**Background**

Bars, shops and photo studios want a lamp with the look and spread of an old workshop floodlight that runs from a wall socket on an ordinary LED bulb. We need an industrial flood lamp: a large reflector on its own stand, for a floor, table or shelf indoors. The maker is a small sheet-metal and lamp-assembly workshop.

**Goals**

- A broad, soft-edged flood of light from a reflector at least 450 mm across the rim.
- Aim from 30° below level to 80° above, by hand, without tools and without tipping the lamp.
- Once set, with the stand held, the aim withstands 50 N at the rim in the tilting direction.
- The bulb is protected: a 150 mm ball pushed at the mouth cannot reach it.
- The owner can change the bulb with ordinary hand tools.

**Constraints**

- 1,000 lamps a year. Works cost £160 or less; new tooling £10,000 or less in all.
- Overall width 560 mm or less, to stand in a 600 mm shelving bay. The base takes up no more than 420 mm across by 330 mm deep, cord aside.
- Mass 8 kg or less, so that one person can carry it.
- It stays upright on a 10° slope at every aim.
- It takes an E27 LED bulb, 60 mm across and 105 mm long, 8 W, 230 V, and has a 2 m cord with a BS 1363 plug.
- Dry rooms only. Class I (earthed) to BS EN 60598-1. A 60 N pull on the cord must not reach the terminals.

The designer's answer:

**A big light bowl over a small base**

The brief asks for a wide head on a narrow footprint, so most decisions come back to weight and where it sits. The bowl has about 0.43 m² of wall. In 1.5 mm aluminium that is 0.43 × 1.5 × 2.73 = 1.8 kg. The same wall in steel weighs 5.1 kg and would take a lamp of about 6.5 kg to nearly 10 kg, so the bowl is aluminium.

The mouth needs protection. A 4 mm glass of 500 mm diameter weighs 2.0 kg and sits at the far end of the head. A guard of 3 mm steel wire weighs about 0.4 kg. With glass the lamp comes to about 8.1 kg, over the limit, so it gets the guard.

With the head at about 2.9 kg, the base should be heavy and low. The tray that closes it is 2 mm galvanised steel: its floor alone is 324 × 273 × 2 mm, or 1.4 kg, against 0.5 kg in aluminium. The rest of the box is 1.5 mm aluminium.

**Holding the bowl inside its own width**

A single post hinged at the reflector's back is the simplest stand. The head's weight then hangs about 165 mm ahead of the hinge, or 4.7 Nm. Two side frames can hold the bowl near its middle instead.

Frames that pass outside the rim need 252 mm of half-width, 5 mm of air, a 16 mm tube and 23 mm of clamp knob on each side. That makes 592 mm, over the 560 allowed. So the frames hold the bowl behind the rim. The legs rise from the box's rear corners and lean forward, and the rim swings down in front of them. They measure 420 mm over the tubes and 466 mm over the knobs.

The tilt axis lies 102 mm below the reflector's axis. At 40° down the guard then reaches 203 mm below the pivot and clears the box by about 44 mm. An axis through the bowl's centre would need to be 78 mm higher for the same clearance. The price is a weight moment of up to 2.5 Nm (28 N × 88 mm), which the clamps must hold.

**Keeping torque out of a thin wall**

The 50 N push acts 378 mm from the pivot: 18.9 Nm, or 21.4 Nm with the head's weight. Each side carries 10.7 Nm. One bolt through a 1.5 mm wall would have to pass that by friction under its washer.

Instead, each side has a 4 mm aluminium 5052 arm, screwed to the wall with an M6 screw and to the reflector's back with an M5. Seen along the tilt axis the screws are 201 mm apart, so the torque becomes a pair of 53 N forces.

The arm's ear turns on an M6 bolt in the leg. A carriage bolt, 44 mm from that pivot, slides in a curved slot and is tightened by a star knob. At 1 Nm the knob gives about 800 N. With two rubbing faces and a friction coefficient of 0.2, each side holds 800 × 0.2 × 2 × 0.044 = 14 Nm, so both together hold 28 Nm. The slot's ends stop the head at 40° down and 90° up. A wave washer under the knob lets the grip fade gradually.

**Tube triangles**

Each leg and its front strut make a triangle with the box's side, so the frame cannot fold fore and aft. Both are 16 × 1.5 mm galvanised soft steel tube with ends pressed to 3 mm flats, drilled in a jig. The leg steps out 29 mm to clear the bowl and arm. One strut and one leg design serve both sides, which saves jigs.

**A bowl made on one former**

A press die for a 500 mm bowl would use up the tooling budget. Spinning needs only a turned mandrel. It asks for a shape that never narrows towards the mouth and for 3 mm corner radii, twice the sheet. The mandrel carries 42 shallow rings, which blend the beam and soften its edge. Holes are drilled after spinning, and the bowl is to be anodised with the earth point, the lip under the guard and the arms' seats masked; film and masks are not in the model yet. The film insulates, so with the earth point alone masked a fault could leave the guard or an arm live.

The lampholder stands on a spun aluminium plate, 20 mm off the bowl's floor on three spacers, with the wiring behind it. A 10.5 mm gap round the plate and fifteen 5 mm vents let warm air out.

**A guard that springs off**

Eighteen ribs are resistance welded to three split rings, then chrome plated. The outer ring closes on a 498 mm lip behind the rim's 502 mm flare, drawn tight by one M5 screw. The rings are welded 4° open: 4° at 250 mm radius is 17.5 mm of gap, or 5.6 mm of diameter, so the slack hoop measures 503 mm inside and passes the flare.

**The box and its wiring**

Front, top and back are one folded sheet, closed by two flanged side panels with blind rivets. All the box's sheet parts are laser cut, and folded where needed, without special dies. The tray comes off downwards on four M6 screws, with small plates doubling the wall behind them.

The cord enters 25 mm above the box's lower edge through a strain relief bush rated at 120 N, then a clip beside the terminal strip. A second cable loops from the box's back to the head. Earth goes to the tray, the holder plate, and through a brass pillar to the reflector. The earth tails are longest, so they go taut last.

Holder, bulb, knobs, screws, bushes, gland, terminal strip, feet and corded plug are bought.

**Order of assembly**

1. Press nuts into the panels; rivet panels and doubling plates into the cover; fit the bushes and cables.
2. Wire the tray beside the box, slide it in from below and screw it in through the front and back.
3. Screw on the struts and legs.
4. Wire the holder plate outside the bowl, fit it, make the earth joint from behind, then add the arms.
5. Lower the head between the legs; fit pivots and knobs.
6. Test the earth, insulation and polarity; fit the bulb and guard; test the guard's earth.

**Check against the brief**

- Rim 450 mm: met, 502 mm.
- Width 560 mm: met, 504 mm over the guard.
- Base 420 × 330 mm: met, 369 × 298 mm over the screw heads; the loop of cable to the head hangs about 130 mm behind it.
- Mass 8 kg: about 6.5 kg estimated; to be weighed.
- Aim 30° down to 80° up: met, 40° down to 90° up, without tools.
- Aiming without tipping: to be tested. The slack head should move under 8 N at the rim; the lamp tips at about 9 to 15 N, depending on the aim. If it tips first, the tray must be thicker.
- 50 N at the rim: to be tested. 28 Nm of grip against 21.4 Nm, if both knobs get 1 Nm and friction is as assumed.
- 10° slope: to be tested. At 40° down the centre of mass is about 90 mm behind the front feet's edge and 220 mm up, which gives about 20°.
- 150 mm ball: met; the largest opening, at the guard's centre, is 122 mm.
- Bulb change: to be tested, as the open guard only just passes the rim; it takes a screwdriver and an 8 mm spanner.
- Bulb and supply: met for the E27 holder, the BS 1363 plug and the 60 × 105 mm bulb, which ends 145 mm up the 304 mm deep bowl. The cord is bought 2 m long, but about 0.2 m of it lies in the box; it must be longer to leave 2 m outside.
- Soft-edged flood: to be tested.
- 60 N cord pull: to be tested; the bush is rated at twice that.
- Class I and dry-room use: to be tested. The guard and arms are earthed only through their masked seats on the anodised bowl, so their earth continuity needs measuring.
- Cost and tooling: not costed; both have to be priced against £160 and £10,000 before release. The spun bowl, sheet parts without special dies, shared tubes and bought fittings serve them.

Two more points stay open. With both knobs slack the head does not hold itself, so the user keeps hold of the rim until one is tight; the buyer has yet to be asked whether that will do, or the head needs a balancing spring. The open guard passes the rim with only about 1 mm to spare on diameter, and its nut then has about 2 mm of thread: the rings must be welded further open and the screw lengthened to suit.

design.py (build123d, millimetres) builds the pieces and their assembly, and ends with product, the parts list, where each made piece names the folder of its shop programs. Its other words: bodies: what moves as one, the first standing still; joins: how the copies of a body hold; joints: a tree, each at 0 in the pose drawn; after: joints that move first; holds_by: the pair that keeps a setting, or hand, or load; stops: copies that meet at the end of a range; cables: drawn only; order: each copy with the way it comes from, and how far; show: about six seconds of the product at work; comes_out: pulls right out; yearly: how many are made in a year; spec: the ratings, loads, sizes and flows of such a product. Part 1 of 2:

FILE: design.py
"""Industrial flood lamp: a spun reflector with a wire guard tilts between two tube frames on a sheet-metal box."""
from math import acos, asin, atan2, cos, degrees, dist, pi, radians, sin, sqrt, tan

from build123d import *


T = 1.5  # the box's and the spun pieces' aluminium sheet
SIDES = (-1, 1)
CLEAR = {4: 4.5, 5: 5.5, 6: 6.6}  # clearance drills
CLINCH = {5: (6.4, 8.7, 2), 6: (8.7, 11, 4)}  # clinch nuts: hole, body, height
UP = (Align.CENTER, Align.CENTER, Align.MIN)
DOWN = (Align.CENTER, Align.CENTER, Align.MAX)

# Box: x across, y back from the front face, z up from the lower edge
BOX_W, BOX_D, BOX_H = 330, 280, 100
FOOT_D, FOOT_H, FOOT_IN = 20, 3, 22
FLANGE = 20  # of side panels and tray
FOLD_GAP = 0.5
PANEL_PLAY, TRAY_PLAY = 0.3, 0.5  # at each wall, for the scatter of the folds
PANEL_RIVET_HOLE, PANEL_RIVET_IN, PANEL_RIVET_Z = 3.3, 11, (24, 72)
TRAY_SCREW_X, TRAY_SCREW_Z, TRAY_WASHER_T = 116, 14, 1.6
BACKING_RIVET_HOLE, BACKING_RIVET_PITCH = 4.9, 37
BACKING_L, BACKING_W, BACKING_CORNER = 56, 20, 3
TRAY_T, TRAY_TAB_W, TRAY_TAB_H = 2, 22, 25  # heavy, to steady the lamp
TRAY_W, TRAY_D = BOX_W - 4 * T, BOX_D - 4 * T - 2 * TRAY_PLAY
TRAY_LIP_W, TRAY_LIP_H = 288, 10  # the tray's front and rear flanges, between the panels' flanges and under the rivets' tails
TRAY_SIDE_L = TRAY_D - 2 * FOLD_GAP
RELIEF = (TRAY_LIP_W / 2 + TRAY_T, TRAY_D / 2 - 2.5 * TRAY_T)  # the far corner of the notch at a lip's end
PANEL_RIVETS = [(s * (BOX_W / 2 - PANEL_RIVET_IN), z) for s in SIDES for z in PANEL_RIVET_Z]
TRAY_SCREWS = [(s * TRAY_SCREW_X, TRAY_SCREW_Z) for s in SIDES]
BACKING_RIVETS = [(x + s * BACKING_RIVET_PITCH / 2, z) for x, z in TRAY_SCREWS for s in SIDES]
BOX = Pos(0, 0, FOOT_H)

# Wiring: the mains cord enters the box's back low down, and a lead loops from there to the head
CORD_D, CORD_AT, LEAD_AT = 6.8, (-60, 25), (60, 80)
BUSH_HOLE, BUSH_FLATS = 12, 10.8  # takes a strain relief bushing
STRIP_AT, STRIP_PITCH, STRIP_H, STRIP_SCREW_D = (0, 70), 8, 6.4, 2.5  # from the tray's middle
TRAY_EARTH_AT, PLATE_EARTH_AT = (45, 45), (18, 12)  # the earth wires' flush studs in tray and holder plate
PILLAR_AT, PILLAR_AF, PILLAR_HOLE = (-18, 12), 7, 5  # a pillar on a third stud earths the reflector from the plate
STUD_D, STUD_L, EARTH_WASHER_T, TAG_T = 4, 8, 0.5, 0.75
CLIP_REACH, CLIP_H, CLIP_T = 12, 5.8, 1.8  # the P-clips of cord and lead
CLIP_OUT, SHEATH_END, CLIP_STUD_D = 50, 38, 5  # the tray's clips and the sheaths' ends, each side of the strip
EARTH_BOW_OUT, EARTH_BOW_H = 22, 20  # the earth tails' slack stands in a bow each side of the strip
PLUG_AT = (-60, 420, 0)

# Head: z forward from the inside of the reflector's floor, y up; profiles are (radius, z) on the mandrel
TILT = 39  # above the level
TILT_DOWN, TILT_UP = -40, 90
SPIN_R = 3  # corners of the spun pieces
NECK, WAIST, MOUTH = (107, 17), (205, 190), (240, 293)
LIP, FLARE = (247.5, 302), 2.5
RIM = (LIP[0] + FLARE, LIP[1] + FLARE)
RIPPLE_FROM, RIPPLE_TO = 14, 268  # the field that softens the beam's edge, along the wall
RIPPLES, RIPPLE_H = 42, 0.3  # a turned mandrel gives each row of dimples as one ring
GLAND_HOLE, GROMMET_HOLE, GROMMET_Y = 16.5, 12, 14  # the centre hole takes an M16 x 1.5 gland
PLATE_R, PLATE_LEDGE_R, PLATE_FACE_R, PLATE_STEP, PLATE_H = 95, 87, 81, 4, 12
PLATE_Z = 20  # spacers' length
PLATE_STUD_D, PLATE_STUD_R, PLATE_CLOCK = 5, 56, 4
VENT_D, VENT_PITCH, VENT_ROWS = 5, 15, ((61, 3), (43, 2))  # row: distance from the axis, holes
HOLDER_D, HOLDER_L, HOLDER_FOOT_D, HOLDER_FOOT_H, HOLDER_FIXING = 43, 48, 64, 8, 18
E27_D, E27_PITCH, E27_DEPTH = 26.4, 3.63, 29.5  # the E27 screw, and its centre contact below the mouth
BULB_D, BULB_L, BULB_CAP_L, BULB_NECK_D, STEM_Z = 60, 105, 26, 29, 50

# Bowl screws: square through the wall at the waist, below the middle; their place on the box is (y, z)
SCREW_DROP, SCREWS_AT = 109, (95, 354)
HEAD = BOX * Pos(0, *SCREWS_AT) * Rot(90 - TILT, 0, 0) * Pos(0, SCREW_DROP, -WAIST[1])
BOWL = Edge.make_three_point_arc(*[(r, 0, z) for r, z in (NECK, WAIST, MOUTH)])
SCREW_CLOCK = -degrees(asin(SCREW_DROP / WAIST[0]))
WALL_POINT = Vector(WAIST[0], 0, WAIST[1]).rotate(Axis.Z, SCREW_CLOCK)
WALL_NORMAL = (WALL_POINT - BOWL.arc_center.rotate(Axis.Z, SCREW_CLOCK)).normalized()
WALL_T = T + 1.5 * RIPPLE_H  # over the ripples
WALLS = [Plane((s * WALL_POINT.X, WALL_POINT.Y, WALL_POINT.Z), (0, -s * WALL_NORMAL.Z, s * WALL_NORMAL.Y),
               (s * WALL_NORMAL.X, WALL_NORMAL.Y, WALL_NORMAL.Z)) for s in SIDES]  # z outward

# Tubes of the side frames: a tube runs along its own z, with x outward
TUBE_D, TUBE_WALL, TUBE_BEND_R = 16, 1.5, 64
FLAT_T = 2 * TUBE_WALL  # the ends are pressed right shut and cut square
FLAT_W, FLAT_RUN = pi * (TUBE_D - TUBE_WALL) / 2 + TUBE_WALL, 1.2 * TUBE_D
FLAT_L, SPACER_L = 36, TUBE_D - FLAT_T
LEG_TOP_FLAT = 75  # carries the pivot and the knob
JOGGLE, JOGGLE_AT, JOGGLE_RUN = TUBE_D + SPACER_L, 120, 95  # sets the leg out past the bowl
LEG_OUT = TUBE_D + JOGGLE  # from the box's side to the leg's outer face

# Tilt arms: a web lies on the bowl, a foot on the reflector's back, and a slotted ear turns on the leg
# A knob at 1 Nm squeezes its ear with 800 N, which holds 14 Nm against 2.5 Nm of weight. Half a turn back frees the head for aiming.
ARM_T, ARM_BEND_R, ARM_CORNER, ARM_FOOT_W = 4, 6, 10, 30
ARM_WAIST, ARM_SCREW_R, ARM_TOE = 105, 88, 20  # the waist leaves a finger's room at the frame
EAR_R, PIVOT_ON_EAR = 55, (20, 15)  # back from the bowl screw, and out from the fold
BOLT_D, BOLT_L, BOLT_HOLE, WASHER_T, WAVE_T = 6, 20, 6.2, 1.6, 0.5
STOP_R, SLOT_W = 44, 6.6  # the square neck of an M6 DIN 603 bolt slides in the slot and cannot turn
FRICTION_BORE, FRICTION_D = 8.4, 16  # the friction washer passes the neck's corners, so it always bears on the ear
EAR_OUT = LEG_OUT - FLAT_T - WASHER_T  # from the box's side to the ear's outer face
EAR_BEND, FOOT_BEND = 180 - degrees(acos(WALL_NORMAL.X)), degrees(acos(-WALL_NORMAL.Z))
FOOT_TURN = -(-WALLS[1].x_dir).get_angle(Vector(0, 0, 1) - WALL_NORMAL * WALL_NORMAL.Z)  # the web runs straight down the wall
WEB_AT = WALL_POINT + WALL_NORMAL * WALL_T
BEND_OUT_R, FOOT_SETBACK = ARM_BEND_R + ARM_T, ARM_BEND_R * tan(radians(FOOT_BEND / 2))
EAR_FOLD = (BOX_W / 2 + EAR_OUT - WEB_AT.X - BEND_OUT_R * (1 + WALL_NORMAL.X)) / sin(radians(EAR_BEND))  # from the bowl screw
FOOT_FOLD = (WEB_AT.Z + T) / sin(radians(FOOT_BEND)) - FOOT_SETBACK
FOOT_HOLE = dist(tuple(WEB_AT)[:2], (0, 0)) - (WEB_AT.Z + T) / tan(radians(FOOT_BEND)) - FOOT_SETBACK - ARM_SCREW_R
EAR_SPAN = [PIVOT_ON_EAR[0] + s * sqrt(EAR_R ** 2 - PIVOT_ON_EAR[1] ** 2) for s in SIDES]
EAR = Pos(0, EAR_FOLD, BEND_OUT_R) * Rot(EAR_BEND, 0, 0) * Pos(0, 0, -BEND_OUT_R)
FOOT_ROOT = Rot(0, 0, FOOT_TURN) * Pos(FOOT_FOLD, 0)
FOOT = FOOT_ROOT * Pos(0, 0, -ARM_BEND_R) * Rot(0, FOOT_BEND, 0) * Pos(0, 0, ARM_BEND_R)
ARMS = [HEAD * wall.offset(WALL_T).location for wall in WALLS]

# Side frames: places are (y, z) on the box
LOW_HOLE, HOLE_PITCH, TOP_HOLE = 24, 55, 14
FRONT_SCREW, STRUT_ANGLE = (28, 37), 58
REAR_SCREW = (BOX_D - FRONT_SCREW[0], FRONT_SCREW[1])
PIVOT = tuple((BOX.inverse() * ARMS[1] * EAR * Pos(*PIVOT_ON_EAR)).position)[1:]
LEG_ANGLE = degrees(atan2(PIVOT[1] - REAR_SCREW[1], PIVOT[0] - REAR_SCREW[0]))
LEG_L = LOW_HOLE + dist(REAR_SCREW, PIVOT) + TOP_HOLE
CROSSING = (REAR_SCREW[0] - FRONT_SCREW[0]) / sin(radians(LEG_ANGLE - STRUT_ANGLE))
STRUT_JOINT = LOW_HOLE + CROSSING * sin(radians(LEG_ANGLE))  # where the two tubes cross, along each
LEG_JOINT = LOW_HOLE + CROSSING * sin(radians(STRUT_ANGLE))
STRUT_L = STRUT_JOINT + TOP_HOLE
FRAME_SCREWS = [(y + k * HOLE_PITCH * cos(radians(a)), z + k * HOLE_PITCH * sin(radians(a)))
                for (y, z), a in ((FRONT_SCREW, STRUT_ANGLE), (REAR_SCREW, LEG_ANGLE)) for k in (0, 1)]
STOP = (PIVOT[0] - STOP_R * cos(radians(LEG_ANGLE)), PIVOT[1] - STOP_R * sin(radians(LEG_ANGLE)))
LEG_ON_EAR = 180 + degrees(atan2(-WALL_NORMAL.Z, -WALL_NORMAL.Y)) - LEG_ANGLE  # with the head level

# Guard: the ribs' dome is one arc that starts at RIB_SLOPE over the rim
WIRE, WIRE_BEND_R, WELD_SINK = 3, 4.5, 0.3  # crossing wires sink into each other as they are welded
RIBS, RIB_R, RIB_SLOPE, RIB_ARC, HOOK_L = 18, 800, 32, 15, 13
MIDDLE_R, MIDDLE_GAP, INNER_R, INNER_GAP = 165, 15, 70, 7
GUARD_OPEN = 4  # degrees: the rings are rolled and welded so far open, and the slack hoop springs to 503 inside, clear of the 502 rim
CLAMP_GRIP = 0.2  # the nut draws the hoop onto the lip, behind the flare
CLAMP_R, CLAMP_Z = LIP[0] + T + WIRE / 2 - CLAMP_GRIP, LIP[1] - 1.5
SPLIT_AT, EYE_R, EYE_SPAN, TAIL_ANGLE, CLAMP_SCREW_L = 240, 270, 35, 11, 60
HOOK = Vector(CLAMP_R + WIRE - WELD_SINK - WIRE_BEND_R, 0)  # centre of the hook's bend, which lies on the rim's edge
HOOK.Y = RIM[1] - (WIRE_BEND_R - WIRE / 2 - (RIM[0] - HOOK.X) * sin(radians(RIB_SLOPE))) / cos(radians(RIB_SLOPE))
DOME = HOOK - Vector(sin(radians(RIB_SLOPE)), cos(radians(RIB_SLOPE))) * (RIB_R - WIRE_BEND_R)
MIDDLE_Z = DOME.Y + sqrt((RIB_R + WIRE - WELD_SINK) ** 2 - (MIDDLE_R - DOME.X) ** 2)  # on the ribs
INNER_Z = DOME.Y + sqrt((RIB_R - WIRE + WELD_SINK) ** 2 - (INNER_R - DOME.X) ** 2)  # under the ribs


def polar(r, start, count=3):
    return [(r * cos(radians(start + 360 * k / count)), r * sin(radians(start + 360 * k / count))) for k in range(count)]


PLATE_STUDS = polar(PLATE_STUD_R, 30 + PLATE_CLOCK)
ARM_SCREWS = [(s * ARM_SCREW_R * cos(radians(SCREW_CLOCK)), ARM_SCREW_R * sin(radians(SCREW_CLOCK))) for s in SIDES]
STRIP_SCREWS = [(STRIP_AT[0], STRIP_AT[1] + s * STRIP_PITCH / 2) for s in SIDES]
CLIP_STUDS = [(STRIP_AT[0] + s * CLIP_OUT, STRIP_AT[1] + CLIP_REACH) for s in SIDES]
HOLDER_SCREWS = [(s * HOLDER_FIXING / 2, 0) for s in SIDES]
PLATE_GROMMETS = [(0, s * GROMMET_Y) for s in SIDES]
PLATE_PLACE = Pos(0, 0, PLATE_Z) * Rot(0, 180, 0)  # the plate is spun with z into its hollow
VENTS = [tuple(Vector(r, (k - (n - 1) / 2) * VENT_PITCH).rotate(Axis.Z, a - PLATE_CLOCK))[:2]
         for a in (90, 210, 330) for r, n in VENT_ROWS for k in range(n)]

# Holes through the floors of the spun pieces: (diameter, places)
REFLECTOR_HOLES = [(PLATE_STUD_D, PLATE_STUDS), (CLINCH[5][0], ARM_SCREWS), (PILLAR_HOLE, [PILLAR_AT])]
PLATE_HOLES = [(VENT_D, VENTS), (CLEAR[5], [(-x, y) for x, y in PLATE_STUDS]), (CLEAR[4], HOLDER_SCREWS), (GROMMET_HOLE, PLATE_GROMMETS),
               (STUD_D, [(-x, y) for x, y in (PLATE_EARTH_AT, PILLAR_AT)])]


# ---- Spun pieces

def on_bowl(along, out=0):
    """The (radius, z) so far along the wall from the neck, and so far outside it."""
    point = BOWL @ (along / BOWL.length)
    point += (point - BOWL.arc_center).normalized() * out
    return point.X, point.Z


def reflector_profile():
    """Floor, neck, the bowl with its rippled field and smooth outer band, and the stepped rim."""
    half = (RIPPLE_TO - RIPPLE_FROM) / (2 * RIPPLES + 1)
    field = [on_bowl(RIPPLE_FROM + k * half, RIPPLE_H) for k in range(1, 2 * RIPPLES + 1)]
    with BuildLine() as line:
        Polyline((GLAND_HOLE / 2, 0), (NECK[0], 0), NECK)
        wall = ThreePointArc(NECK, on_bowl(RIPPLE_FROM / 2), on_bowl(RIPPLE_FROM))
        for point in (*field, on_bowl(RIPPLE_TO), MOUTH):
            wall = TangentArc(wall @ 1, point, tangent=wall % 1)
        Polyline(MOUTH, (LIP[0], MOUTH[1]), LIP, RIM)
        corners = line.vertices().sort_by(Axis.X)
        fillet(corners[1:3] + corners[-4:-1], SPIN_R)
    return line.wire()


def plate_profile():
    return FilletPolyline((0, 0), (PLATE_FACE_R, 0), (PLATE_LEDGE_R, PLATE_STEP), (PLATE_R, PLATE_STEP), (PLATE_R, PLATE_H), radius=SPIN_R).wire()


def spun(profile, holes=()):
    with BuildPart() as shell:
        revolve(Plane.XZ * Face(profile.offset_2d(T, side=Side.RIGHT)), axis=Axis.Z)
        for d, places in holes:
            with Locations(*places):
                Cylinder(d / 2, 4 * T, mode=Mode.SUBTRACT)
    return shell.part


def make_reflector():
    shell = spun(reflector_profile(), REFLECTOR_HOLES)
    with BuildPart() as reflector:
        add(shell)
        with Locations(*WALLS):
            Cylinder(CLEAR[BOLT_D] / 2, 4 * T, mode=Mode.SUBTRACT)
    return reflector.part


def make_holder_plate():
    return spun(plate_profile(), PLATE_HOLES)


# ---- Guard

def rib_path():
    with BuildLine(Plane.XZ) as path:
        leg = Line((HOOK.X + WIRE_BEND_R, HOOK.Y - HOOK_L), (HOOK.X + WIRE_BEND_R, HOOK.Y))
        hook = JernArc(leg @ 1, leg % 1, WIRE_BEND_R, 90 - RIB_SLOPE)
        JernArc(hook @ 1, hook % 1, RIB_R, RIB_ARC)
    return path.wire()


def ring_path(r, gap):
    half = degrees(asin(gap / 2 / r))
    return Wire(CenterArc((0, 0), r, half, 360 - 2 * half).edges())


def clamp_path():
    """A hoop whose ends turn out, double back round the clamp screw, and end under the first ribs."""
    half = asin((EYE_SPAN / 2 + WIRE_BEND_R) / (CLAMP_R + WIRE_BEND_R))
    root, back = (CLAMP_R + WIRE_BEND_R) * cos(half), -2 * WIRE_BEND_R
    with BuildLine() as path:
        hoop = CenterArc((0, 0), CLAMP_R, degrees(half), 360 - 2 * degrees(half))
        for s, end in ((1, hoop @ 0), (-1, hoop @ 1)):
            y = s * EYE_SPAN / 2
            for z in (0, back):
                TangentArc((root, y, z), end + (0, 0, z), tangent=(-1, 0, 0))
                Line((root, y, z), (EYE_R, y, z))
            TangentArc((EYE_R, y, 0), (EYE_R, y, back), tangent=(1, 0, 0))
            CenterArc((0, 0, back), CLAMP_R, s * degrees(half), s * (TAIL_ANGLE - degrees(half)))
    return path.wire()


def bent_wire(path):
    with BuildPart() as wire:
        with BuildSketch(Plane(path @ 0, z_dir=path % 0)):
            Circle(WIRE / 2)
        sweep(path=path)
    return wire.part


def make_rib():
    return bent_wire(rib_path())


def make_inner_ring():
    return bent_wire(ring_path(INNER_R, INNER_GAP))


def make_middle_ring():
    return bent_wire(ring_path(MIDDLE_R, MIDDLE_GAP))


def make_clamp_ring():
    return bent_wire(clamp_path())


# ---- Side frames

def strut_path():
    return Polyline((0, 0, 0), (0, 0, STRUT_L)).wire()


def leg_path():
    return FilletPolyline((0, 0, 0), (0, 0, JOGGLE_AT), (JOGGLE, 0, JOGGLE_AT + JOGGLE_RUN), (JOGGLE, 0, LEG_L), radius=TUBE_BEND_R).wire()


LOW_HOLES = [(LOW_HOLE, CLEAR[5]), (LOW_HOLE + HOLE_PITCH, CLEAR[5])]  # (height along the tube, diameter)
STRUT_HOLES = [*LOW_HOLES, (STRUT_JOINT, CLEAR[5])]
LEG_HOLES = [*LOW_HOLES, (LEG_JOINT, CLEAR[5]), (LEG_L - TOP_HOLE - STOP_R, BOLT_HOLE), (LEG_L - TOP_HOLE, BOLT_HOLE)]


def pressed_tube(path, holes, top_flat):
    """A tube whose ends are pressed flat, flush with its outer side."""
    round_from, flush = FLAT_L + FLAT_RUN, (TUBE_D - FLAT_T) / 2
    middle = path.trim(round_from / path.length, 1 - (top_flat + FLAT_RUN) / path.length)
    with BuildPart() as tube:
        with BuildSketch(Plane.XY.offset(round_from)):
            Circle(TUBE_D / 2)
            Circle(TUBE_D / 2 - TUBE_WALL, mode=Mode.SUBTRACT)
        sweep(path=middle)
        for end, flat in ((Plane(path @ 0, (1, 0, 0), (0, 0, 1)), FLAT_L), (Plane(path @ 1, (1, 0, 0), (0, 0, -1)), top_flat)):
            with BuildSketch(end), Locations((flush, 0)):
                SlotOverall(FLAT_W, FLAT_T, rotation=90)
            extrude(amount=flat)
            for inset, mode in ((0, Mode.ADD), (TUBE_WALL - 0.05, Mode.SUBTRACT)):
                with BuildSketch(end.offset(flat)), Locations((flush, 0)):
                    SlotOverall(FLAT_W - 2 * inset, FLAT_T - 2 * inset, rotation=90)
                with BuildSketch(end.offset(flat + FLAT_RUN)):
                    Circle(TUBE_D / 2 - inset)
                loft(mode=mode)
        for z, d in holes:
            with Locations(Plane.YZ), Locations((0, z)):
                Cylinder(d / 2, 2 * LEG_OUT, mode=Mode.SUBTRACT)
    return tube.part


def make_front_strut():
    return pressed_tube(strut_path(), STRUT_HOLES, FLAT_L)


def make_rear_leg():
    return pressed_tube(leg_path(), LEG_HOLES, LEG_TOP_FLAT)


def arm_web():
    """About the bowl screw, with x along the ear's fold."""
    half = ARM_FOOT_W / 2
    strip = [Vector(p).rotate(Axis.Z, FOOT_TURN) for p in ((-half, -half), (FOOT_FOLD, -half), (FOOT_FOLD, half), (ARM_WAIST, half))]
    with BuildSketch() as web:
        Polygon(*strip, *[(x, EAR_FOLD) for x in reversed(EAR_SPAN)], align=None)
        fillet([vertices().sort_by_distance(corner)[0] for corner in (strip[0], strip[-1])], ARM_CORNER)
        Circle(CLEAR[BOLT_D] / 2, mode=Mode.SUBTRACT)
    return web.sketch


def arm_ear():
    """From its fold; the slot's square ends stop the tilt."""
    inner = STOP_R - SLOT_W / 2
    neck = degrees(asin(BOLT_D / 2 / inner))
    with BuildSketch() as ear:
        with Locations(PIVOT_ON_EAR):
            Circle(EAR_R)
            Circle(BOLT_HOLE / 2, mode=Mode.SUBTRACT)
        split(bisect_by=Plane.ZX)
        with BuildLine():
            arcs = [CenterArc(PIVOT_ON_EAR, r, LEG_ON_EAR - TILT_UP - neck, TILT_UP - TILT_DOWN + 2 * neck) for r in (inner, inner + SLOT_W)]
            for end in (0, 1):
                Line(arcs[0] @ end, arcs[1] @ end)
        make_face(mode=Mode.SUBTRACT)
    return ear.sketch


def arm_foot():
    with BuildSketch() as foot:
        Rectangle(FOOT_HOLE + ARM_TOE, ARM_FOOT_W, align=(Align.MIN, Align.CENTER))
        fillet(vertices().group_by(Axis.X)[-1], ARM_CORNER / 2)
        with Locations((FOOT_HOLE, 0)):
            Circle(CLEAR[6] / 2, mode=Mode.SUBTRACT)  # wide, for the scatter of the bend
    return foot.sketch


def tilt_arm(side):
    """z = 0 lies on the bowl; the ear folds back over the web, the foot the other way."""
    web, ear, foot = arm_web(), arm_ear(), arm_foot()
    with BuildPart() as arm:
        extrude(web, amount=ARM_T, dir=(0, 0, 1))
        ear_edge, foot_edge = faces().sort_by(Axis.Y)[-1], faces().sort_by(Axis.X)[-1]
        revolve(ear_edge, Axis((0, EAR_FOLD, BEND_OUT_R), (1, 0, 0)), EAR_BEND)
        revolve(foot_edge, Axis((0, 0, -ARM_BEND_R), (0, 1, 0)).located(FOOT_ROOT), FOOT_BEND)
        for place, outline in ((EAR, ear), (FOOT, foot)):
            extrude(place * outline, amount=ARM_T, dir=Plane(place).z_dir)
        if side < 0:
            mirror(about=Plane.YZ, mode=Mode.REPLACE)
    return arm.part


def make_left_arm():
    return tilt_arm(-1)


def make_right_arm():
    return tilt_arm(1)


# ---- Box

def channel(width, height, t):
    """The section of a folded U, standing on y = 0 and open upward; the inside radius is t."""
    with BuildSketch() as section:
        with Locations((0, height)):
            RectangleRounded(width, 2 * height, 2 * t)
            RectangleRounded(width - 2 * t, 2 * height - 2 * t, t, mode=Mode.SUBTRACT)
        split(bisect_by=Plane.XZ.offset(-height))
    return section.sketch


COVER_HOLES = [(PANEL_RIVET_HOLE, PANEL_RIVETS), (BACKING_RIVET_HOLE, BACKING_RIVETS), (CLEAR[6], TRAY_SCREWS)]

BACKING_HOLES = [(BACKING_RIVET_HOLE, [(s * BACKING_RIVET_PITCH / 2, 0) for s in SIDES]), (CLEAR[6], [(0, 0)])]

PANEL_W, PANEL_H = BOX_D - 2 * T - 2 * PANEL_PLAY, BOX_H - T - FOLD_GAP
PANEL_CORNER = 2 * T + FOLD_GAP  # flanges stop short of each other's bends


def bush_hole():
    with BuildSketch() as hole:  # two flats keep the cord from twisting
        Circle(BUSH_HOLE / 2)
        Rectangle(BUSH_HOLE + 1, BUSH_FLATS, mode=Mode.INTERSECT)
    return hole.sketch


def make_cover():
    section, entry = channel(BOX_D, BOX_H, T), bush_hole()
    with BuildPart() as cover:
        with BuildSketch(Plane((0, BOX_D / 2, BOX_H), (0, 1, 0), (-1, 0, 0))):
            add(section)
        extrude(amount=BOX_W / 2, both=True)
        with BuildSketch(Plane.XZ):  # the back has the front's holes
            for d, places in COVER_HOLES:
                with Locations(*places):
                    Circle(d / 2)
        extrude(amount=-BOX_D, mode=Mode.SUBTRACT)
        with BuildSketch(Plane.XZ.offset(-BOX_D)), Locations(CORD_AT, LEAD_AT):
            add(entry)
        extrude(amount=T, mode=Mode.SUBTRACT)
    return cover.part


def panel_holes(side):
    return [(-side * (y - BOX_D / 2), z) for y, z in FRAME_SCREWS]


def side_panel(side):
    """x along the box, y up, z inward from the outer face."""
    ends, top = channel(PANEL_W, FLANGE, T), channel(2 * PANEL_H, FLANGE, T)
    with BuildPart() as panel:
        with BuildSketch(Plane.XZ):
            add(ends)
        extrude(amount=PANEL_CORNER - PANEL_H)
        with BuildSketch(Plane.YZ):
            add(top)
            split(bisect_by=Plane.YZ)
        extrude(amount=PANEL_W / 2 - PANEL_CORNER, both=True)
        with BuildSketch(Plane.YZ), Locations(*[(z, PANEL_RIVET_IN) for z in PANEL_RIVET_Z]):
            Circle(PANEL_RIVET_HOLE / 2)
        extrude(amount=PANEL_W, both=True, mode=Mode.SUBTRACT)
        with Locations(*panel_holes(side)):
            Cylinder(CLINCH[5][0] / 2, 2 * T, mode=Mode.SUBTRACT)
    return panel.part


def make_left_panel():
    return side_panel(-1)


def make_right_panel():
    return side_panel(1)


def make_tray():
    sides, lips, tabs = channel(TRAY_W, FLANGE, TRAY_T), channel(TRAY_D, TRAY_LIP_H, TRAY_T), channel(TRAY_D, TRAY_TAB_H, TRAY_T)
    with BuildPart() as tray:
        with BuildSketch(Plane.XZ):
            add(sides)
        extrude(amount=TRAY_SIDE_L / 2, both=True)
        with BuildSketch():
            Rectangle(2 * RELIEF[0], TRAY_D)
            Rectangle(2 * RELIEF[0], 2 * RELIEF[1], mode=Mode.SUBTRACT)
        extrude(amount=TRAY_T, mode=Mode.SUBTRACT)
        with BuildSketch(Plane.YZ):
            add(lips)
        extrude(amount=TRAY_LIP_W / 2, both=True)
        with BuildSketch(*[Plane.YZ.offset(x) for x, z in TRAY_SCREWS]):
            add(tabs)
        extrude(amount=TRAY_TAB_W / 2, both=True)
        with BuildSketch(Plane.XZ), Locations(*TRAY_SCREWS):
            Circle(CLINCH[6][0] / 2)
        extrude(amount=TRAY_D, both=True, mode=Mode.SUBTRACT)
        for d, places in ((STUD_D, [TRAY_EARTH_AT]), (CLIP_STUD_D, CLIP_STUDS), (STRIP_SCREW_D, STRIP_SCREWS)):
            with Locations(*places):
                Cylinder(d / 2, TRAY_T, align=UP, mode=Mode.SUBTRACT)
    return tray.part


def make_backing_plate():
    with BuildPart() as plate:  # doubles the wall under a tray screw
        with BuildSketch():
            RectangleRounded(BACKING_L, BACKING_W, BACKING_CORNER)
            for d, places in BACKING_HOLES:
                with Locations(*places):
                    Circle(d / 2, mode=Mode.SUBTRACT)
        extrude(amount=T)
    return plate.part


# ---- Bought parts

def turned(*outline):
    """A round part from its half section, as (radius, z)."""
    with BuildPart() as part:
        with BuildSketch(Plane.XZ):
            Polygon(*outline, align=None)
        revolve(axis=Axis.Z)
    return part.part


def washer(bore, outside, height):
    return turned((bore / 2, 0), (outside / 2, 0), (outside / 2, height), (bore / 2, height))


def pan_screw(d, length):
    head, height = {2.5: (5, 2.1), 4: (8, 3.1), 5: (9.5, 3.7), 6: (12, 4.6)}[d]
    with BuildPart() as screw:
        Cylinder(head / 2, height, align=UP)
        fillet(screw.edges().sort_by(Axis.Z)[-1], 0.55 * height)
        Cylinder(d / 2, length, align=DOWN)
        with Locations((0, 0, height)), PolarLocations(0, 2, angular_range=180):
            Box(d, d / 5, height, mode=Mode.SUBTRACT)
    return screw.part


def nut(d, insert=0):
    flats, height = {4: (7, 3.2), 5: (8, 4.7), 6: (10, 5.2)}[d]
    with BuildPart() as part:
        with BuildSketch():
            RegularPolygon(flats / 2, 6, major_radius=False)
        extrude(amount=height)
        Cylinder(0.46 * flats, height + insert, align=UP)
        Cylinder(d / 2, height + insert, align=UP, mode=Mode.SUBTRACT)
    return part.part


def clinch_nut(d):
    shank, body, height = CLINCH[d]
    return turned((d / 2, -0.9), (shank / 2, -0.9), (shank / 2, 0), (body / 2, 0), (body / 2, height), (d / 2, height))


def blind_rivet(d, head, crown, grip=2 * T):
    r = d / 2
    return turned((0, 0), (0.6 * r, 0), (0.6 * r, crown), (0.33 * head, 0.8 * crown), (head / 2, 0.35 * crown), (head / 2, 0), (r, 0),
                  (r, -grip), (1.4 * r, -grip), (1.4 * r, -grip - r), (r, -grip - d), (0, -grip - d))


def make_tray_screw():
    with BuildPart() as screw:
        Cylinder(5, 6, align=UP)
        chamfer(screw.edges().sort_by(Axis.Z)[-1], 0.5)
        Cylinder(3, 16, align=DOWN)
        with BuildSketch(Plane.XY.offset(6)):
            RegularPolygon(2.5, 6, major_radius=False)
        extrude(amount=-3.3, mode=Mode.SUBTRACT)
    return screw.part


def make_clamp_screw():
    """A mushroom head, wide enough to bear on the wire eye."""
    with BuildPart() as screw:
        with BuildSketch(Plane.XZ):
            with BuildLine():
                Polyline((0, 3), (0, -CLAMP_SCREW_L), (2.5, -CLAMP_SCREW_L), (2.5, 0), (7, 0), (7, 0.6))
                TangentArc((0, 3), (7, 0.6), tangent=(1, 0))
            make_face()
        revolve(axis=Axis.Z)
        with Locations((0, 0, 3)):
            Box(14, 1.2, 3, mode=Mode.SUBTRACT)
    return screw.part


def make_pivot_bolt():
    with BuildPart() as bolt:
        with BuildSketch():
            RegularPolygon(5, 6, major_radius=False)
        extrude(amount=4)
        Cylinder(BOLT_D / 2, BOLT_L, align=DOWN)
    return bolt.part


def make_stop_screw():
    """A carriage bolt."""
    with BuildPart() as bolt:
        with BuildSketch(Plane.XZ):
            with BuildLine():
                Polyline((0, 3.5), (0, -BOLT_L), (BOLT_D / 2, -BOLT_L), (BOLT_D / 2, -5), (2.7, -5), (2.7, 0), (8, 0))
                TangentArc((0, 3.5), (8, 0), tangent=(1, 0))
            make_face()
        revolve(axis=Axis.Z)
        Box(BOLT_D, BOLT_D, 4, align=DOWN)
    return bolt.part


def make_knob():
    with BuildPart() as knob:
        with BuildSketch(Plane.XY.offset(10)):
            Circle(16)
            with PolarLocations(18, 7):
                Circle(4.8, mode=Mode.SUBTRACT)
            fillet(vertices(), 2)
        extrude(amount=11)
        fillet(knob.edges().group_by(Axis.Z)[-1], 1.5)
        Cylinder(6, 10, align=UP)
        Cylinder(BOLT_D / 2, 12, align=UP, mode=Mode.SUBTRACT)
    return knob.part


def make_cord_bush():
    with BuildPart() as bush:
        add(turned((CORD_D / 2, -9.6), (5.1, -9.6), (6.5, -T), (5.9, -T), (5.9, 0), (CORD_D / 2, 0)))
        Box(2 * BUSH_HOLE, BUSH_FLATS - 0.2, 20, mode=Mode.INTERSECT)
        add(washer(CORD_D, 15, 6.4))
    return bush.part


def make_lead_clip():
    """A rubber-lined P-clip, about its screw."""
    with BuildPart() as clip:
        with BuildSketch(Plane.XZ), Locations((-CLIP_REACH, 0)):
            Rectangle(CLIP_REACH + 6, CLIP_T, align=(Align.MIN, Align.MIN))
            with Locations((0, CLIP_H)):
                Circle(CLIP_H)
                Circle(CORD_D / 2, mode=Mode.SUBTRACT)
        extrude(amount=6, both=True)
        Cylinder(2.65, CLIP_T, align=UP, mode=Mode.SUBTRACT)
    return clip.part


def make_grommet():
    with BuildPart() as grommet:
        with Locations((0, 0, 1), (0, 0, -T - 1)):
            Cylinder(GROMMET_HOLE / 2 + 2, 2)
        fillet(grommet.edges(), 0.8)
        Cylinder(GROMMET_HOLE / 2, T, align=DOWN)
        Cylinder(GROMMET_HOLE / 2 - 2, 10, mode=Mode.SUBTRACT)
    return grommet.part


def make_lampholder():
    """A porcelain batten holder; its foot is hollow, with a bridge for the two fixing screws."""
    with BuildPart() as holder:
        Cylinder(HOLDER_FOOT_D / 2, HOLDER_FOOT_H, align=UP)
        Cylinder(HOLDER_D / 2, HOLDER_L, align=UP)
        fillet(holder.edges().filter_by(GeomType.CIRCLE).filter_by_position(Axis.Z, 1, HOLDER_L), 2)
        with BuildSketch():
            Circle(HOLDER_FOOT_D / 2 - 5)
            Rectangle(HOLDER_FOOT_D, 10, mode=Mode.SUBTRACT)
        extrude(amount=HOLDER_FOOT_H / 2, mode=Mode.SUBTRACT)
        with Locations(*HOLDER_SCREWS):
            Cylinder(2, 10, align=UP, mode=Mode.SUBTRACT)
        with Locations((0, 0, HOLDER_L)):
            Cylinder(E27_D / 2, E27_DEPTH, align=DOWN, mode=Mode.SUBTRACT)
            Cylinder(BULB_NECK_D / 2 + 3, 8, align=DOWN, mode=Mode.SUBTRACT)
    return holder.part


def make_bulb_cap():
    return turned((0, 0), (4, 0), (E27_D / 2, 6), (E27_D / 2, BULB_CAP_L), (0, BULB_CAP_L))


def make_bulb_glass():
    r, neck, middle = BULB_D / 2, BULB_NECK_D / 2, BULB_L - BULB_D / 2
    with BuildLine() as line:
        Line((E27_D / 2, BULB_CAP_L), (neck, BULB_CAP_L + 8))
        side = Spline((neck, BULB_CAP_L + 8), (r, middle), tangents=((0.16, 1), (0, 1)))
        TangentArc(side @ 1, (0, BULB_L), tangent=(0, 1))
        Polyline((0, BULB_L), (0, BULB_L - 1))
        TangentArc((r - 1, middle), (0, BULB_L - 1), tangent=(0, 1))
        Spline((neck - 1, BULB_CAP_L + 8), (r - 1, middle), tangents=((0.16, 1), (0, 1)))
        Polyline((neck - 1, BULB_CAP_L + 8), (E27_D / 2 - 1, BULB_CAP_L), (E27_D / 2, BULB_CAP_L))
    with BuildPart() as glass:
        revolve(Plane.XZ * Face(line.wire()), axis=Axis.Z)
    return glass.part


def make_bulb_stem():
    return turned((0, BULB_CAP_L), (6, BULB_CAP_L), (4, STEM_Z - 2), (12, STEM_Z - 1), (12, STEM_Z), (1.5, STEM_Z), (1.5, 86), (0, 86))


def make_bulb_filaments():
    """Four LED rods on their lead ring."""
    with BuildPart() as filaments:
        with BuildSketch(Plane.XY.offset(STEM_Z)):
            Circle(10.5)
            Circle(9.5, mode=Mode.SUBTRACT)
        extrude(amount=0.5)
        for turn in range(0, 360, 90):
            with BuildSketch(Plane.XY.offset(STEM_Z).rotated((0, 0, turn))), Locations((10, 0)):
                Circle(1)
            extrude(amount=36, dir=Vector(-0.15, 0.15, 1).rotate(Axis.Z, turn))
    return filaments.part


def make_gland():
    with BuildPart() as gland:
        with BuildSketch():
            RegularPolygon(9.5, 6, major_radius=False)
        extrude(amount=3.5)
        Cylinder(7.6, 5.5, align=UP)
        with Locations((0, 0, 5.5)):
            Cylinder(10.6, 19.5, align=UP)
        fillet(gland.edges().sort_by(Axis.Z)[-1], 3)
        Cylinder(8, 8, align=DOWN)
        Cylinder(5, 50, mode=Mode.SUBTRACT)
    return gland.part


def make_gland_nut():
    with BuildPart() as part:
        with BuildSketch():
            RegularPolygon(11, 6, major_radius=False)
            Circle(8, mode=Mode.SUBTRACT)
        extrude(amount=5)
    return part.part


def make_terminal_strip():
    with BuildPart() as strip:
        Box(3 * STRIP_PITCH - 1, 16.5, STRIP_H, align=UP)
        with GridLocations(STRIP_PITCH, 8.4, 3, 2):
            Cylinder(3, 13, align=UP)
        with GridLocations(STRIP_PITCH, 1, 2, 1):
            Cylinder(1.35, STRIP_H, align=UP, mode=Mode.SUBTRACT)
        with GridLocations(STRIP_PITCH, 1, 3, 1), Locations(Plane.XZ.move(Pos(0, 0, STRIP_H / 2))):
            Cylinder(1.4, 17, mode=Mode.SUBTRACT)
    return strip.part


def make_ring_terminal():
    with BuildPart() as terminal:
        with BuildSketch():
            Circle(4)
            Rectangle(8, 3, align=(Align.MIN, Align.CENTER))
            Circle(2.15, mode=Mode.SUBTRACT)
        extrude(amount=TAG_T)
        with BuildSketch(Plane.YZ.offset(7)), Locations((0, 1.65)):
            Circle(2.15)
        extrude(amount=10)
    return terminal.part


def make_earth_pillar():
    with BuildPart() as pillar:
        Cylinder(0.59 * PILLAR_AF, PLATE_Z, align=UP)
        chamfer(pillar.edges().filter_by(GeomType.CIRCLE), 0.08 * PILLAR_AF)
        with BuildSketch():
            RegularPolygon(PILLAR_AF / 2, 6, major_radius=False, rotation=30)
        extrude(amount=PLATE_Z, mode=Mode.INTERSECT)
        Cylinder(STUD_D / 2, PLATE_Z, align=UP, mode=Mode.SUBTRACT)
    return pillar.part


def make_plug():
    """BS 1363, lying on its back."""
    with BuildPart() as plug:
        with BuildSketch():
            Trapezoid(50, 50, 78)
            fillet(vertices(), 9)
        extrude(amount=22)
        fillet(plug.edges().group_by(Axis.Z)[0], 4)
    return plug.part


def make_plug_pins():
    with BuildPart() as pins, Locations((0, 0, 22)):
        with Locations((-11.1, -9), (11.1, -9)):
            Box(6.35, 4, 17.7, align=UP)
        with Locations((0, 13.2)):
            Box(4, 8, 22.7, align=UP)
    return pins.part


# ---- Places

BACK = HEAD * Pos(0, 0, -T)  # the reflector's back; FLIP turns a part to stand on it
FLIP = Rot(0, 180, 0)
GUARD = HEAD * Rot(0, 0, SPLIT_AT)
HOLDER = HEAD * Pos(0, 0, PLATE_Z + T)
BULB = HOLDER * Pos(0, 0, HOLDER_L - E27_DEPTH)
GLAND = BACK * FLIP
CLIP = BACK * Pos(*ARM_SCREWS[1], -ARM_T) * Rot(180, 0, 0)  # under the right arm's screw
TRAY = BOX * Pos(0, BOX_D / 2)
STRIP = TRAY * Pos(*STRIP_AT, TRAY_T) * Rot(0, 0, -90)
BUSHES = [BOX * Plane((x, BOX_D, z), (1, 0, 0), (0, 1, 0)).location for x, z in (CORD_AT, LEAD_AT)]
TRAY_CLIPS = [TRAY * Pos(*p, TRAY_T) * Rot(0, 0, 90) for p in CLIP_STUDS]
EARTHS = [(HOLDER * Pos(*PLATE_EARTH_AT) * FLIP, T), (TRAY * Pos(*TRAY_EARTH_AT) * Rot(0, 0, -90), TRAY_T)]  # stud, sheet
TAGS = [stud * Pos(0, 0, t + EARTH_WASHER_T) * Rot(0, 0, -90) for stud, t in EARTHS]
BOND = BACK * Pos(*PILLAR_AT) * FLIP  # the earth screw's seat, outside the reflector
PLUG = Pos(PLUG_AT) * Rot(0, 0, -90)
EYE = GUARD * Plane((EYE_R, (EYE_SPAN + WIRE) / 2, CLAMP_Z - WIRE_BEND_R), z_dir=(0, 1, 0)).location  # under the clamp screw's head


def on_ends(places, out=0):
    """On the box's front and back, with z outward."""
    return [BOX * Plane((x, BOX_D / 2 + s * (BOX_D / 2 + out), z), (1, 0, 0), (0, s, 0)).location for s in SIDES for x, z in places]


def on_sides(places, out=0):
    """On the box's left and right side, with z outward."""
    return [BOX * Plane((s * (BOX_W / 2 + out), y, z), (0, s, 0), (s, 0, 0)).location for s in SIDES for y, z in places]


def on_pivots(out):
    return on_sides([PIVOT], out)


def on_stops(out):
    return [place * Rot(0, 0, s * LEG_ANGLE) for s, place in zip(SIDES, on_sides([STOP], out))]


def tube_places(screw, angle):
    way = (0, cos(radians(angle)), sin(radians(angle)))
    return [BOX * Plane((s * (BOX_W + TUBE_D) / 2, *screw), (s, 0, 0), way).location * Pos(0, 0, -LOW_HOLE) for s in SIDES]


JOINT = (FRONT_SCREW[0] + (STRUT_JOINT - LOW_HOLE) * cos(radians(STRUT_ANGLE)), FRONT_SCREW[1] + (STRUT_JOINT - LOW_HOLE) * sin(radians(STRUT_ANGLE)))
FEET = [(s * (BOX_W / 2 - FOOT_IN), y) for s in SIDES for y in (FOOT_IN, BOX_D - FOOT_IN)]
EAR_IN, KNOB_OUT = EAR_OUT - ARM_T, LEG_OUT + WAVE_T + WASHER_T

if __name__ == "__main__":
    assembly = Compound(children=[
        BOX * make_cover(),  # Cover-1
        BOX * Plane((-BOX_W / 2, BOX_D / 2, 0), (0, 1, 0), (1, 0, 0)).location * make_left_panel(),  # Left panel-1
        BOX * Plane((BOX_W / 2, BOX_D / 2, 0), (0, -1, 0), (-1, 0, 0)).location * make_right_panel(),  # Right panel-1
        *on_ends(PANEL_RIVETS) * blind_rivet(3.2, 6.7, 1.3, 2 * T + PANEL_PLAY),  # Panel rivet
        *on_ends(TRAY_SCREWS, -2 * T) * make_backing_plate(),  # Backing plate
        *on_ends(BACKING_RIVETS) * blind_rivet(4.8, 10.1, 2),  # Backing rivet
        TRAY * make_tray(),  # Tray-1
        *[p * FLIP for p in on_ends(TRAY_SCREWS, -2 * T - TRAY_PLAY - TRAY_T)] * clinch_nut(6),  # Tray nut
        *on_ends(TRAY_SCREWS) * washer(6.4, 12, TRAY_WASHER_T),  # Tray washer
        *on_ends(TRAY_SCREWS, TRAY_WASHER_T) * washer(6.1, 9.9, TRAY_WASHER_T),  # Tray spring washer
        *on_ends(TRAY_SCREWS, 2 * TRAY_WASHER_T) * make_tray_screw(),  # Tray screw
        *[BOX * Pos(p) for p in FEET] * turned((0, 0), (FOOT_D / 2, 0), (FOOT_D / 2 - 1.6, -FOOT_H), (0, -FOOT_H)),  # Foot
        *BUSHES * make_cord_bush(),  # Cord bush
        STRIP * make_terminal_strip(),  # Terminal strip-1
        *[TRAY * Pos(*p, TRAY_T + STRIP_H) for p in STRIP_SCREWS] * pan_screw(STRIP_SCREW_D, 10),  # Strip screw
        *tube_places(FRONT_SCREW, STRUT_ANGLE) * make_front_strut(),  # Front strut
        *tube_places(REAR_SCREW, LEG_ANGLE) * make_rear_leg(),  # Rear leg
        *(on_sides([FRONT_SCREW, REAR_SCREW]) + on_sides([JOINT], TUBE_D)) * washer(5.3, 10, SPACER_L),  # Frame spacer
        *on_sides(FRAME_SCREWS, TUBE_D) * pan_screw(5, 25),  # Frame screw
        *[p * FLIP for p in on_sides(FRAME_SCREWS, -T)] * clinch_nut(5),  # Frame nut
        *on_sides([JOINT], LEG_OUT) * pan_screw(5, 40),  # Joint screw
        *[p * FLIP for p in on_sides([JOINT], SPACER_L)] * nut(5, 1.5),  # Joint nut
        HEAD * make_reflector(),  # Reflector-1
        ARMS[0] * make_left_arm(),  # Left arm-1
        ARMS[1] * make_right_arm(),  # Right arm-1
        *[HEAD * wall.offset(-WASHER_T).location for wall in WALLS] * washer(6.4, 14, WASHER_T),  # Bowl washer
        *[HEAD * wall.offset(-WASHER_T).location * FLIP for wall in WALLS] * pan_screw(BOLT_D, 16),  # Bowl screw
        *[arm * Pos(0, 0, ARM_T) for arm in ARMS] * nut(BOLT_D, 1.8),  # Bowl nut
        *[HEAD * Pos(p) for p in ARM_SCREWS] * clinch_nut(5),  # Arm nut
        *[BACK * Pos(*p, -ARM_T - t) * FLIP for p, t in zip(ARM_SCREWS, (0, CLIP_T))] * pan_screw(5, 12),  # Arm screw
        *[CLIP, *TRAY_CLIPS] * make_lead_clip(),  # Lead clip
        *[TRAY * Pos(p) for p in CLIP_STUDS] * Cylinder(CLIP_STUD_D / 2, 10, align=UP),  # Clip stud
        *[clip * Pos(0, 0, CLIP_T) for clip in TRAY_CLIPS] * nut(5),  # Clip nut
        *on_pivots(LEG_OUT) * make_pivot_bolt(),  # Pivot bolt
        *(on_pivots(EAR_OUT) + on_pivots(EAR_IN - WASHER_T)) * washer(6.4, 18, WASHER_T),  # Thrust washer
        *[p * FLIP for p in on_pivots(EAR_IN - WASHER_T)] * nut(BOLT_D, 1.8),  # Pivot nut
        *[p * FLIP for p in on_stops(EAR_IN)] * make_stop_screw(),  # Stop screw
        *on_stops(EAR_OUT) * washer(FRICTION_BORE, FRICTION_D, WASHER_T),  # Friction washer
        *on_stops(LEG_OUT) * washer(6.4, 12, WAVE_T),  # Wave washer
        *on_stops(LEG_OUT + WAVE_T) * washer(6.4, 12, WASHER_T),  # Stop washer
        *on_stops(KNOB_OUT) * make_knob(),  # Knob
        HEAD * PLATE_PLACE * make_holder_plate(),  # Holder plate-1
        *[HEAD * Pos(p) for p in PLATE_STUDS] * washer(5.3, 10, PLATE_Z),  # Plate spacer

        *[BACK * Pos(p) for p in PLATE_STUDS] * Cylinder(PLATE_STUD_D / 2, 30, align=UP),  # Plate stud

        *[HOLDER * Pos(p) for p in PLATE_STUDS] * washer(5.3, 15, 1),  # Plate washer
        *[HOLDER * Pos(*p, 1) for p in PLATE_STUDS] * nut(5),  # Plate nut
        *[HOLDER * Pos(p) for p in PLATE_GROMMETS] * make_grommet(),  # Grommet
        HOLDER * make_lampholder(),  # Lampholder-1
        *[HOLDER * Pos(*p, -T) * FLIP for p in HOLDER_SCREWS] * pan_screw(4, 8),  # Holder screw
        BULB * make_bulb_cap(),  # Bulb cap-1
        BULB * make_bulb_glass(),  # Bulb glass-1
        BULB * make_bulb_stem(),  # Bulb stem-1
        BULB * make_bulb_filaments(),  # Bulb filaments-1
        *([stud for stud, t in EARTHS] + [HOLDER * Pos(*PILLAR_AT) * FLIP]) * Cylinder(STUD_D / 2, STUD_L, align=UP),  # Earth stud
        *([stud * Pos(0, 0, t) for stud, t in EARTHS] + [BOND]) * washer(4.3, 8, EARTH_WASHER_T),  # Earth washer
        *TAGS * make_ring_terminal(),  # Earth terminal
        *[tag * Pos(0, 0, TAG_T) for tag in TAGS] * nut(4),  # Earth nut
        HEAD * Pos(*PILLAR_AT) * make_earth_pillar(),  # Earth pillar-1
        BOND * Pos(0, 0, EARTH_WASHER_T) * pan_screw(STUD_D, 8),  # Earth screw-1
        GLAND * make_gland(),  # Cable gland-1
        HEAD * make_gland_nut(),  # Gland nut-1
        *[GUARD * Rot(0, 0, 360 * (k + 0.5) / RIBS) for k in range(RIBS)] * make_rib(),  # Rib
        GUARD * Pos(0, 0, INNER_Z) * make_inner_ring(),  # Inner ring-1
        GUARD * Pos(0, 0, MIDDLE_Z) * make_middle_ring(),  # Middle ring-1
        GUARD * Pos(0, 0, CLAMP_Z) * make_clamp_ring(),  # Clamp ring-1
        EYE * make_clamp_screw(),  # Clamp screw-1
        EYE * Pos(0, 0, -EYE_SPAN - WIRE - 1) * washer(5.3, 15, 1),  # Clamp washer-1
        EYE * Pos(0, 0, -EYE_SPAN - WIRE - 1) * FLIP * nut(5),  # Clamp nut-1
        PLUG * make_plug(),  # Plug-1
        PLUG * make_plug_pins(),  # Plug pins-1
    ])


def made(name, material, finish, **more):
    return {name: {"folder": name.lower().replace(" ", "_"), "material": material, "finish": finish, **more}}


def unit(name, material, finish, grams, **more):
    return {"bought": name, "material": material, "finish": finish, "grams": grams, **more}


def thread(male, d, pitch, start, end, x=0, y=0):
    return {"male": male, "d": d, "pitch": pitch, "from": [x, y, start], "to": [x, y, end]}


def copies(name, *numbers):
    return [f"{name}-{n}" for n in (range(1, numbers[0] + 1) if len(numbers) == 1 else numbers)]


def at(place, *point):
    return list((place * Pos(*point)).position)


def way(place, *direction):
    return list(Vector(at(place, *direction)) - place.position)


def put(names, direction=None, travel=30):
    return {"put": names, "from": direction, "travel": travel} if direction else {"put": names}


def route(body, *through):
    return [[body, at(place, *point), way(place, *direction)] for place, point, direction in through]


def core(colour, body, *through):
    return {"d": 2.2, "finish": f"{colour} plastic", "through": route(body, *through)}


def into(tag):
    return tag, (17, 0, 1.7), (-1, 0, 0)


def tail(colour, x, s):
    """From a sheath's end to its pole of the strip; the earth is the longest, so it goes taut last if the cable slips."""
    bow = [(x / 2, s * EARTH_BOW_OUT, EARTH_BOW_H)] if colour == "green" else []
    return core(colour, "stand", *[(STRIP, p, (0, -s, 0)) for p in ((x / 4, s * SHEATH_END, CLIP_H), *bow, (x, s * 6, STRIP_H / 2))])


def in_box(s, loop, bush):
    """A cable keeps its sheath from the strip, through its clip and a loop that lets the tray lie beside the box, to its bush."""
    return [*[(STRIP, (0, s * y, CLIP_H), (0, s, 0)) for y in (SHEATH_END, CLIP_OUT + 10)], (TRAY, loop, ALONG), (bush, (0, 0, -12), OUT), (bush, (0, 0, 10), OUT)]


SHEET, SPUN, GALVANISED = "aluminium 5052-H32", "aluminium 3003-H14", "galvanised steel DX51D"
STEEL = "cold-heading steel C10C"  # the guard is this steel as hard-drawn wire, which yields at 450 MPa
LAMP = "LED filament bulb A60 E27, 8 W, 806 lm, 230 V"
PLUG_NAME = "mains plug BS 1363, 3 A fuse, 2 m cord 3 x 0.75 mm2"
FORWARD, BACKWARD = way(HEAD, 0, 0, 1), way(HEAD, 0, 0, -1)
RINGS = ["Inner ring-1", "Middle ring-1", "Clamp ring-1"]
BULB_PARTS = ["Bulb cap-1", "Bulb glass-1", "Bulb stem-1", "Bulb filaments-1"]
POLES = [(colour, k * STRIP_PITCH) for colour, k in (("green", 1), ("blue", 0), ("brown", -1))]
ALONG, OUT, IN = (0, 1, 0), (0, 0, 1), (0, 0, -1)
SLACK = {"left knob": 180, "right knob": 180}


def earth_steps(n, out):
    return [put([f"Earth {name}-{n}"], out, 10) for name in ("washer", "terminal", "nut")]


box_steps = [
    put(["Cover-1"]),
    *[step for n, s, panel in ((0, -1, "Left panel"), (4, 1, "Right panel")) for step in (
        {"group": panel, "steps": [put([f"{panel}-1"]), put(copies("Frame nut", *range(n + 1, n + 5)), [-s, 0, 0])]},
        put([f"@{panel}"], [s, 0, 0]))],
    *[step for n, s in ((0, -1), (1, 1)) for step in (
        put(copies("Panel rivet", *range(4 * n + 1, 4 * n + 5)), [0, s, 0]),
        put(copies("Backing plate", 2 * n + 1, 2 * n + 2), [0, 0, -1]),
        put(copies("Backing rivet", *range(4 * n + 1, 4 * n + 5)), [0, s, 0]))],
    put(copies("Cord bush", 2), [0, 1, 0]),
    {"group": "tray", "steps": [put(["Tray-1"]), put(copies("Tray nut", 1, 2), [0, 1, 0]), put(copies("Tray nut", 3, 4), [0, -1, 0]),
                                put(["Earth stud-2", *copies("Clip stud", 2)], [0, 0, -1]),
                                *earth_steps(2, [0, 0, 1]), put(["Terminal strip-1"], [0, 0, 1]), put(copies("Strip screw", 2), [0, 0, 1]),
                                put(copies("Lead clip", 2, 3), [0, 0, 1]), put(copies("Clip nut", 2), [0, 0, 1]),
                                put(copies("Foot", 4), [0, 0, -1])]},
    put(["@tray"], [0, 0, -1], 40),  # wired and clipped as it lies beside the box
    *[put(copies(name, n + 1, n + 2), [0, s, 0]) for n, s in ((0, -1), (2, 1)) for name in ("Tray washer", "Tray spring washer", "Tray screw")],
]
head_steps = [  # all three cores end on the plate: it is wired outside the bowl, and the lead drawn back through the slack gland as it goes in
    put(["Reflector-1"]),
    put(copies("Arm nut", 2), FORWARD),
    put([*copies("Plate stud", 3), "Cable gland-1"], BACKWARD, 40),
    put(["Gland nut-1", *copies("Plate spacer", 3)], FORWARD, 40),
    {"group": "holder", "steps": [put(["Holder plate-1"]), put(copies("Earth stud", 1, 3), FORWARD), put(copies("Grommet", 2), FORWARD),
                                  *earth_steps(1, BACKWARD), put(["Earth pillar-1"], BACKWARD), put(["Lampholder-1"], FORWARD),
                                  put(copies("Holder screw", 2), BACKWARD)]},
    put(["@holder"], FORWARD, 320),
    put(copies("Plate washer", 3), FORWARD),
    put(copies("Plate nut", 3), FORWARD),
    put(["Earth washer-3"], BACKWARD),
    put(["Earth screw-1"], BACKWARD),  # the reflector's earth joint is made last, from outside
    put(["Left arm-1", "Right arm-1"], BACKWARD, 60),
    put(["Lead clip-1"], BACKWARD),
    put(copies("Arm screw", 2), BACKWARD),
    *[put([f"Bowl {name}-{n}"], way(arm, 0, 0, out), travel) for n, arm in enumerate(ARMS, 1)
      for name, out, travel in (("washer", -1, 30), ("screw", -1, 30), ("nut", 1, 9))],
]
guard_steps = [put(["Inner ring-1"]), put(copies("Rib", RIBS), FORWARD), put(["Middle ring-1"], FORWARD), put(["Clamp ring-1"], BACKWARD)]


def frame_steps(n, s):
    out = [s, 0, 0]
    return [put(copies("Frame spacer", 2 * n - 1, 2 * n), out), put([f"Front strut-{n}"], out), put([f"Frame spacer-{n + 4}"], out),
            put([f"Rear leg-{n}"], out), put([*copies("Frame screw", *range(4 * n - 3, 4 * n + 1)), f"Joint screw-{n}"], out, 45),
            put([f"Joint nut-{n}"], [-s, 0, 0], 12)]


def pivot_steps(n, s):
    out, inside = [s, 0, 0], [-s, 0, 0]
    return [put([f"Thrust washer-{n}", f"Friction washer-{n}"], [0, -1, 0]), put([f"Pivot bolt-{n}"], out),
            put([f"Thrust washer-{n + 2}"], inside, 12), put([f"Pivot nut-{n}"], inside, 10), put([f"Stop screw-{n}"], inside, 22),
            *[put([f"{name}-{n}"], out) for name in ("Wave washer", "Stop washer", "Knob")]]


def placed(steps):
    return [name for step in steps for name in (placed(step["steps"]) if "group" in step else step["put"]) if name[0] != "@"]


clamp_steps = [put([name], way(EYE, 0, 0, s), travel) for name, s, travel in
               (("Clamp screw-1", 1, 65), ("Clamp washer-1", -1, 25), ("Clamp nut-1", -1, 25))]

product = {
    "name": "Industrial flood lamp",
    "yearly": 1000,
    "pieces": {
        **made("Reflector", SPUN, "aluminium"),
        **made("Holder plate", SPUN, "aluminium"),
        **made("Rib", STEEL, "chrome"),
        **made("Inner ring", STEEL, "chrome"),
        **made("Middle ring", STEEL, "chrome"),
        **made("Clamp ring", STEEL, "chrome", flexible=True),
        **made("Front strut", GALVANISED, "zinc steel"),  # welded tube of soft strip, which folds flat without cracking
        **made("Rear leg", GALVANISED, "zinc steel"),
        **made("Left arm", SHEET, "aluminium"),
        **made("Right arm", SHEET, "aluminium"),
        **made("Cover", SHEET, "aluminium"),
        **made("Left panel", SHEET, "aluminium"),
        **made("Right panel", SHEET, "aluminium"),
        **made("Backing plate", SHEET, "aluminium"),
        **made("Tray", GALVANISED, "zinc steel", threads=[thread(False, STRIP_SCREW_D, 0.45, TRAY_T, 0, *p) for p in STRIP_SCREWS]),
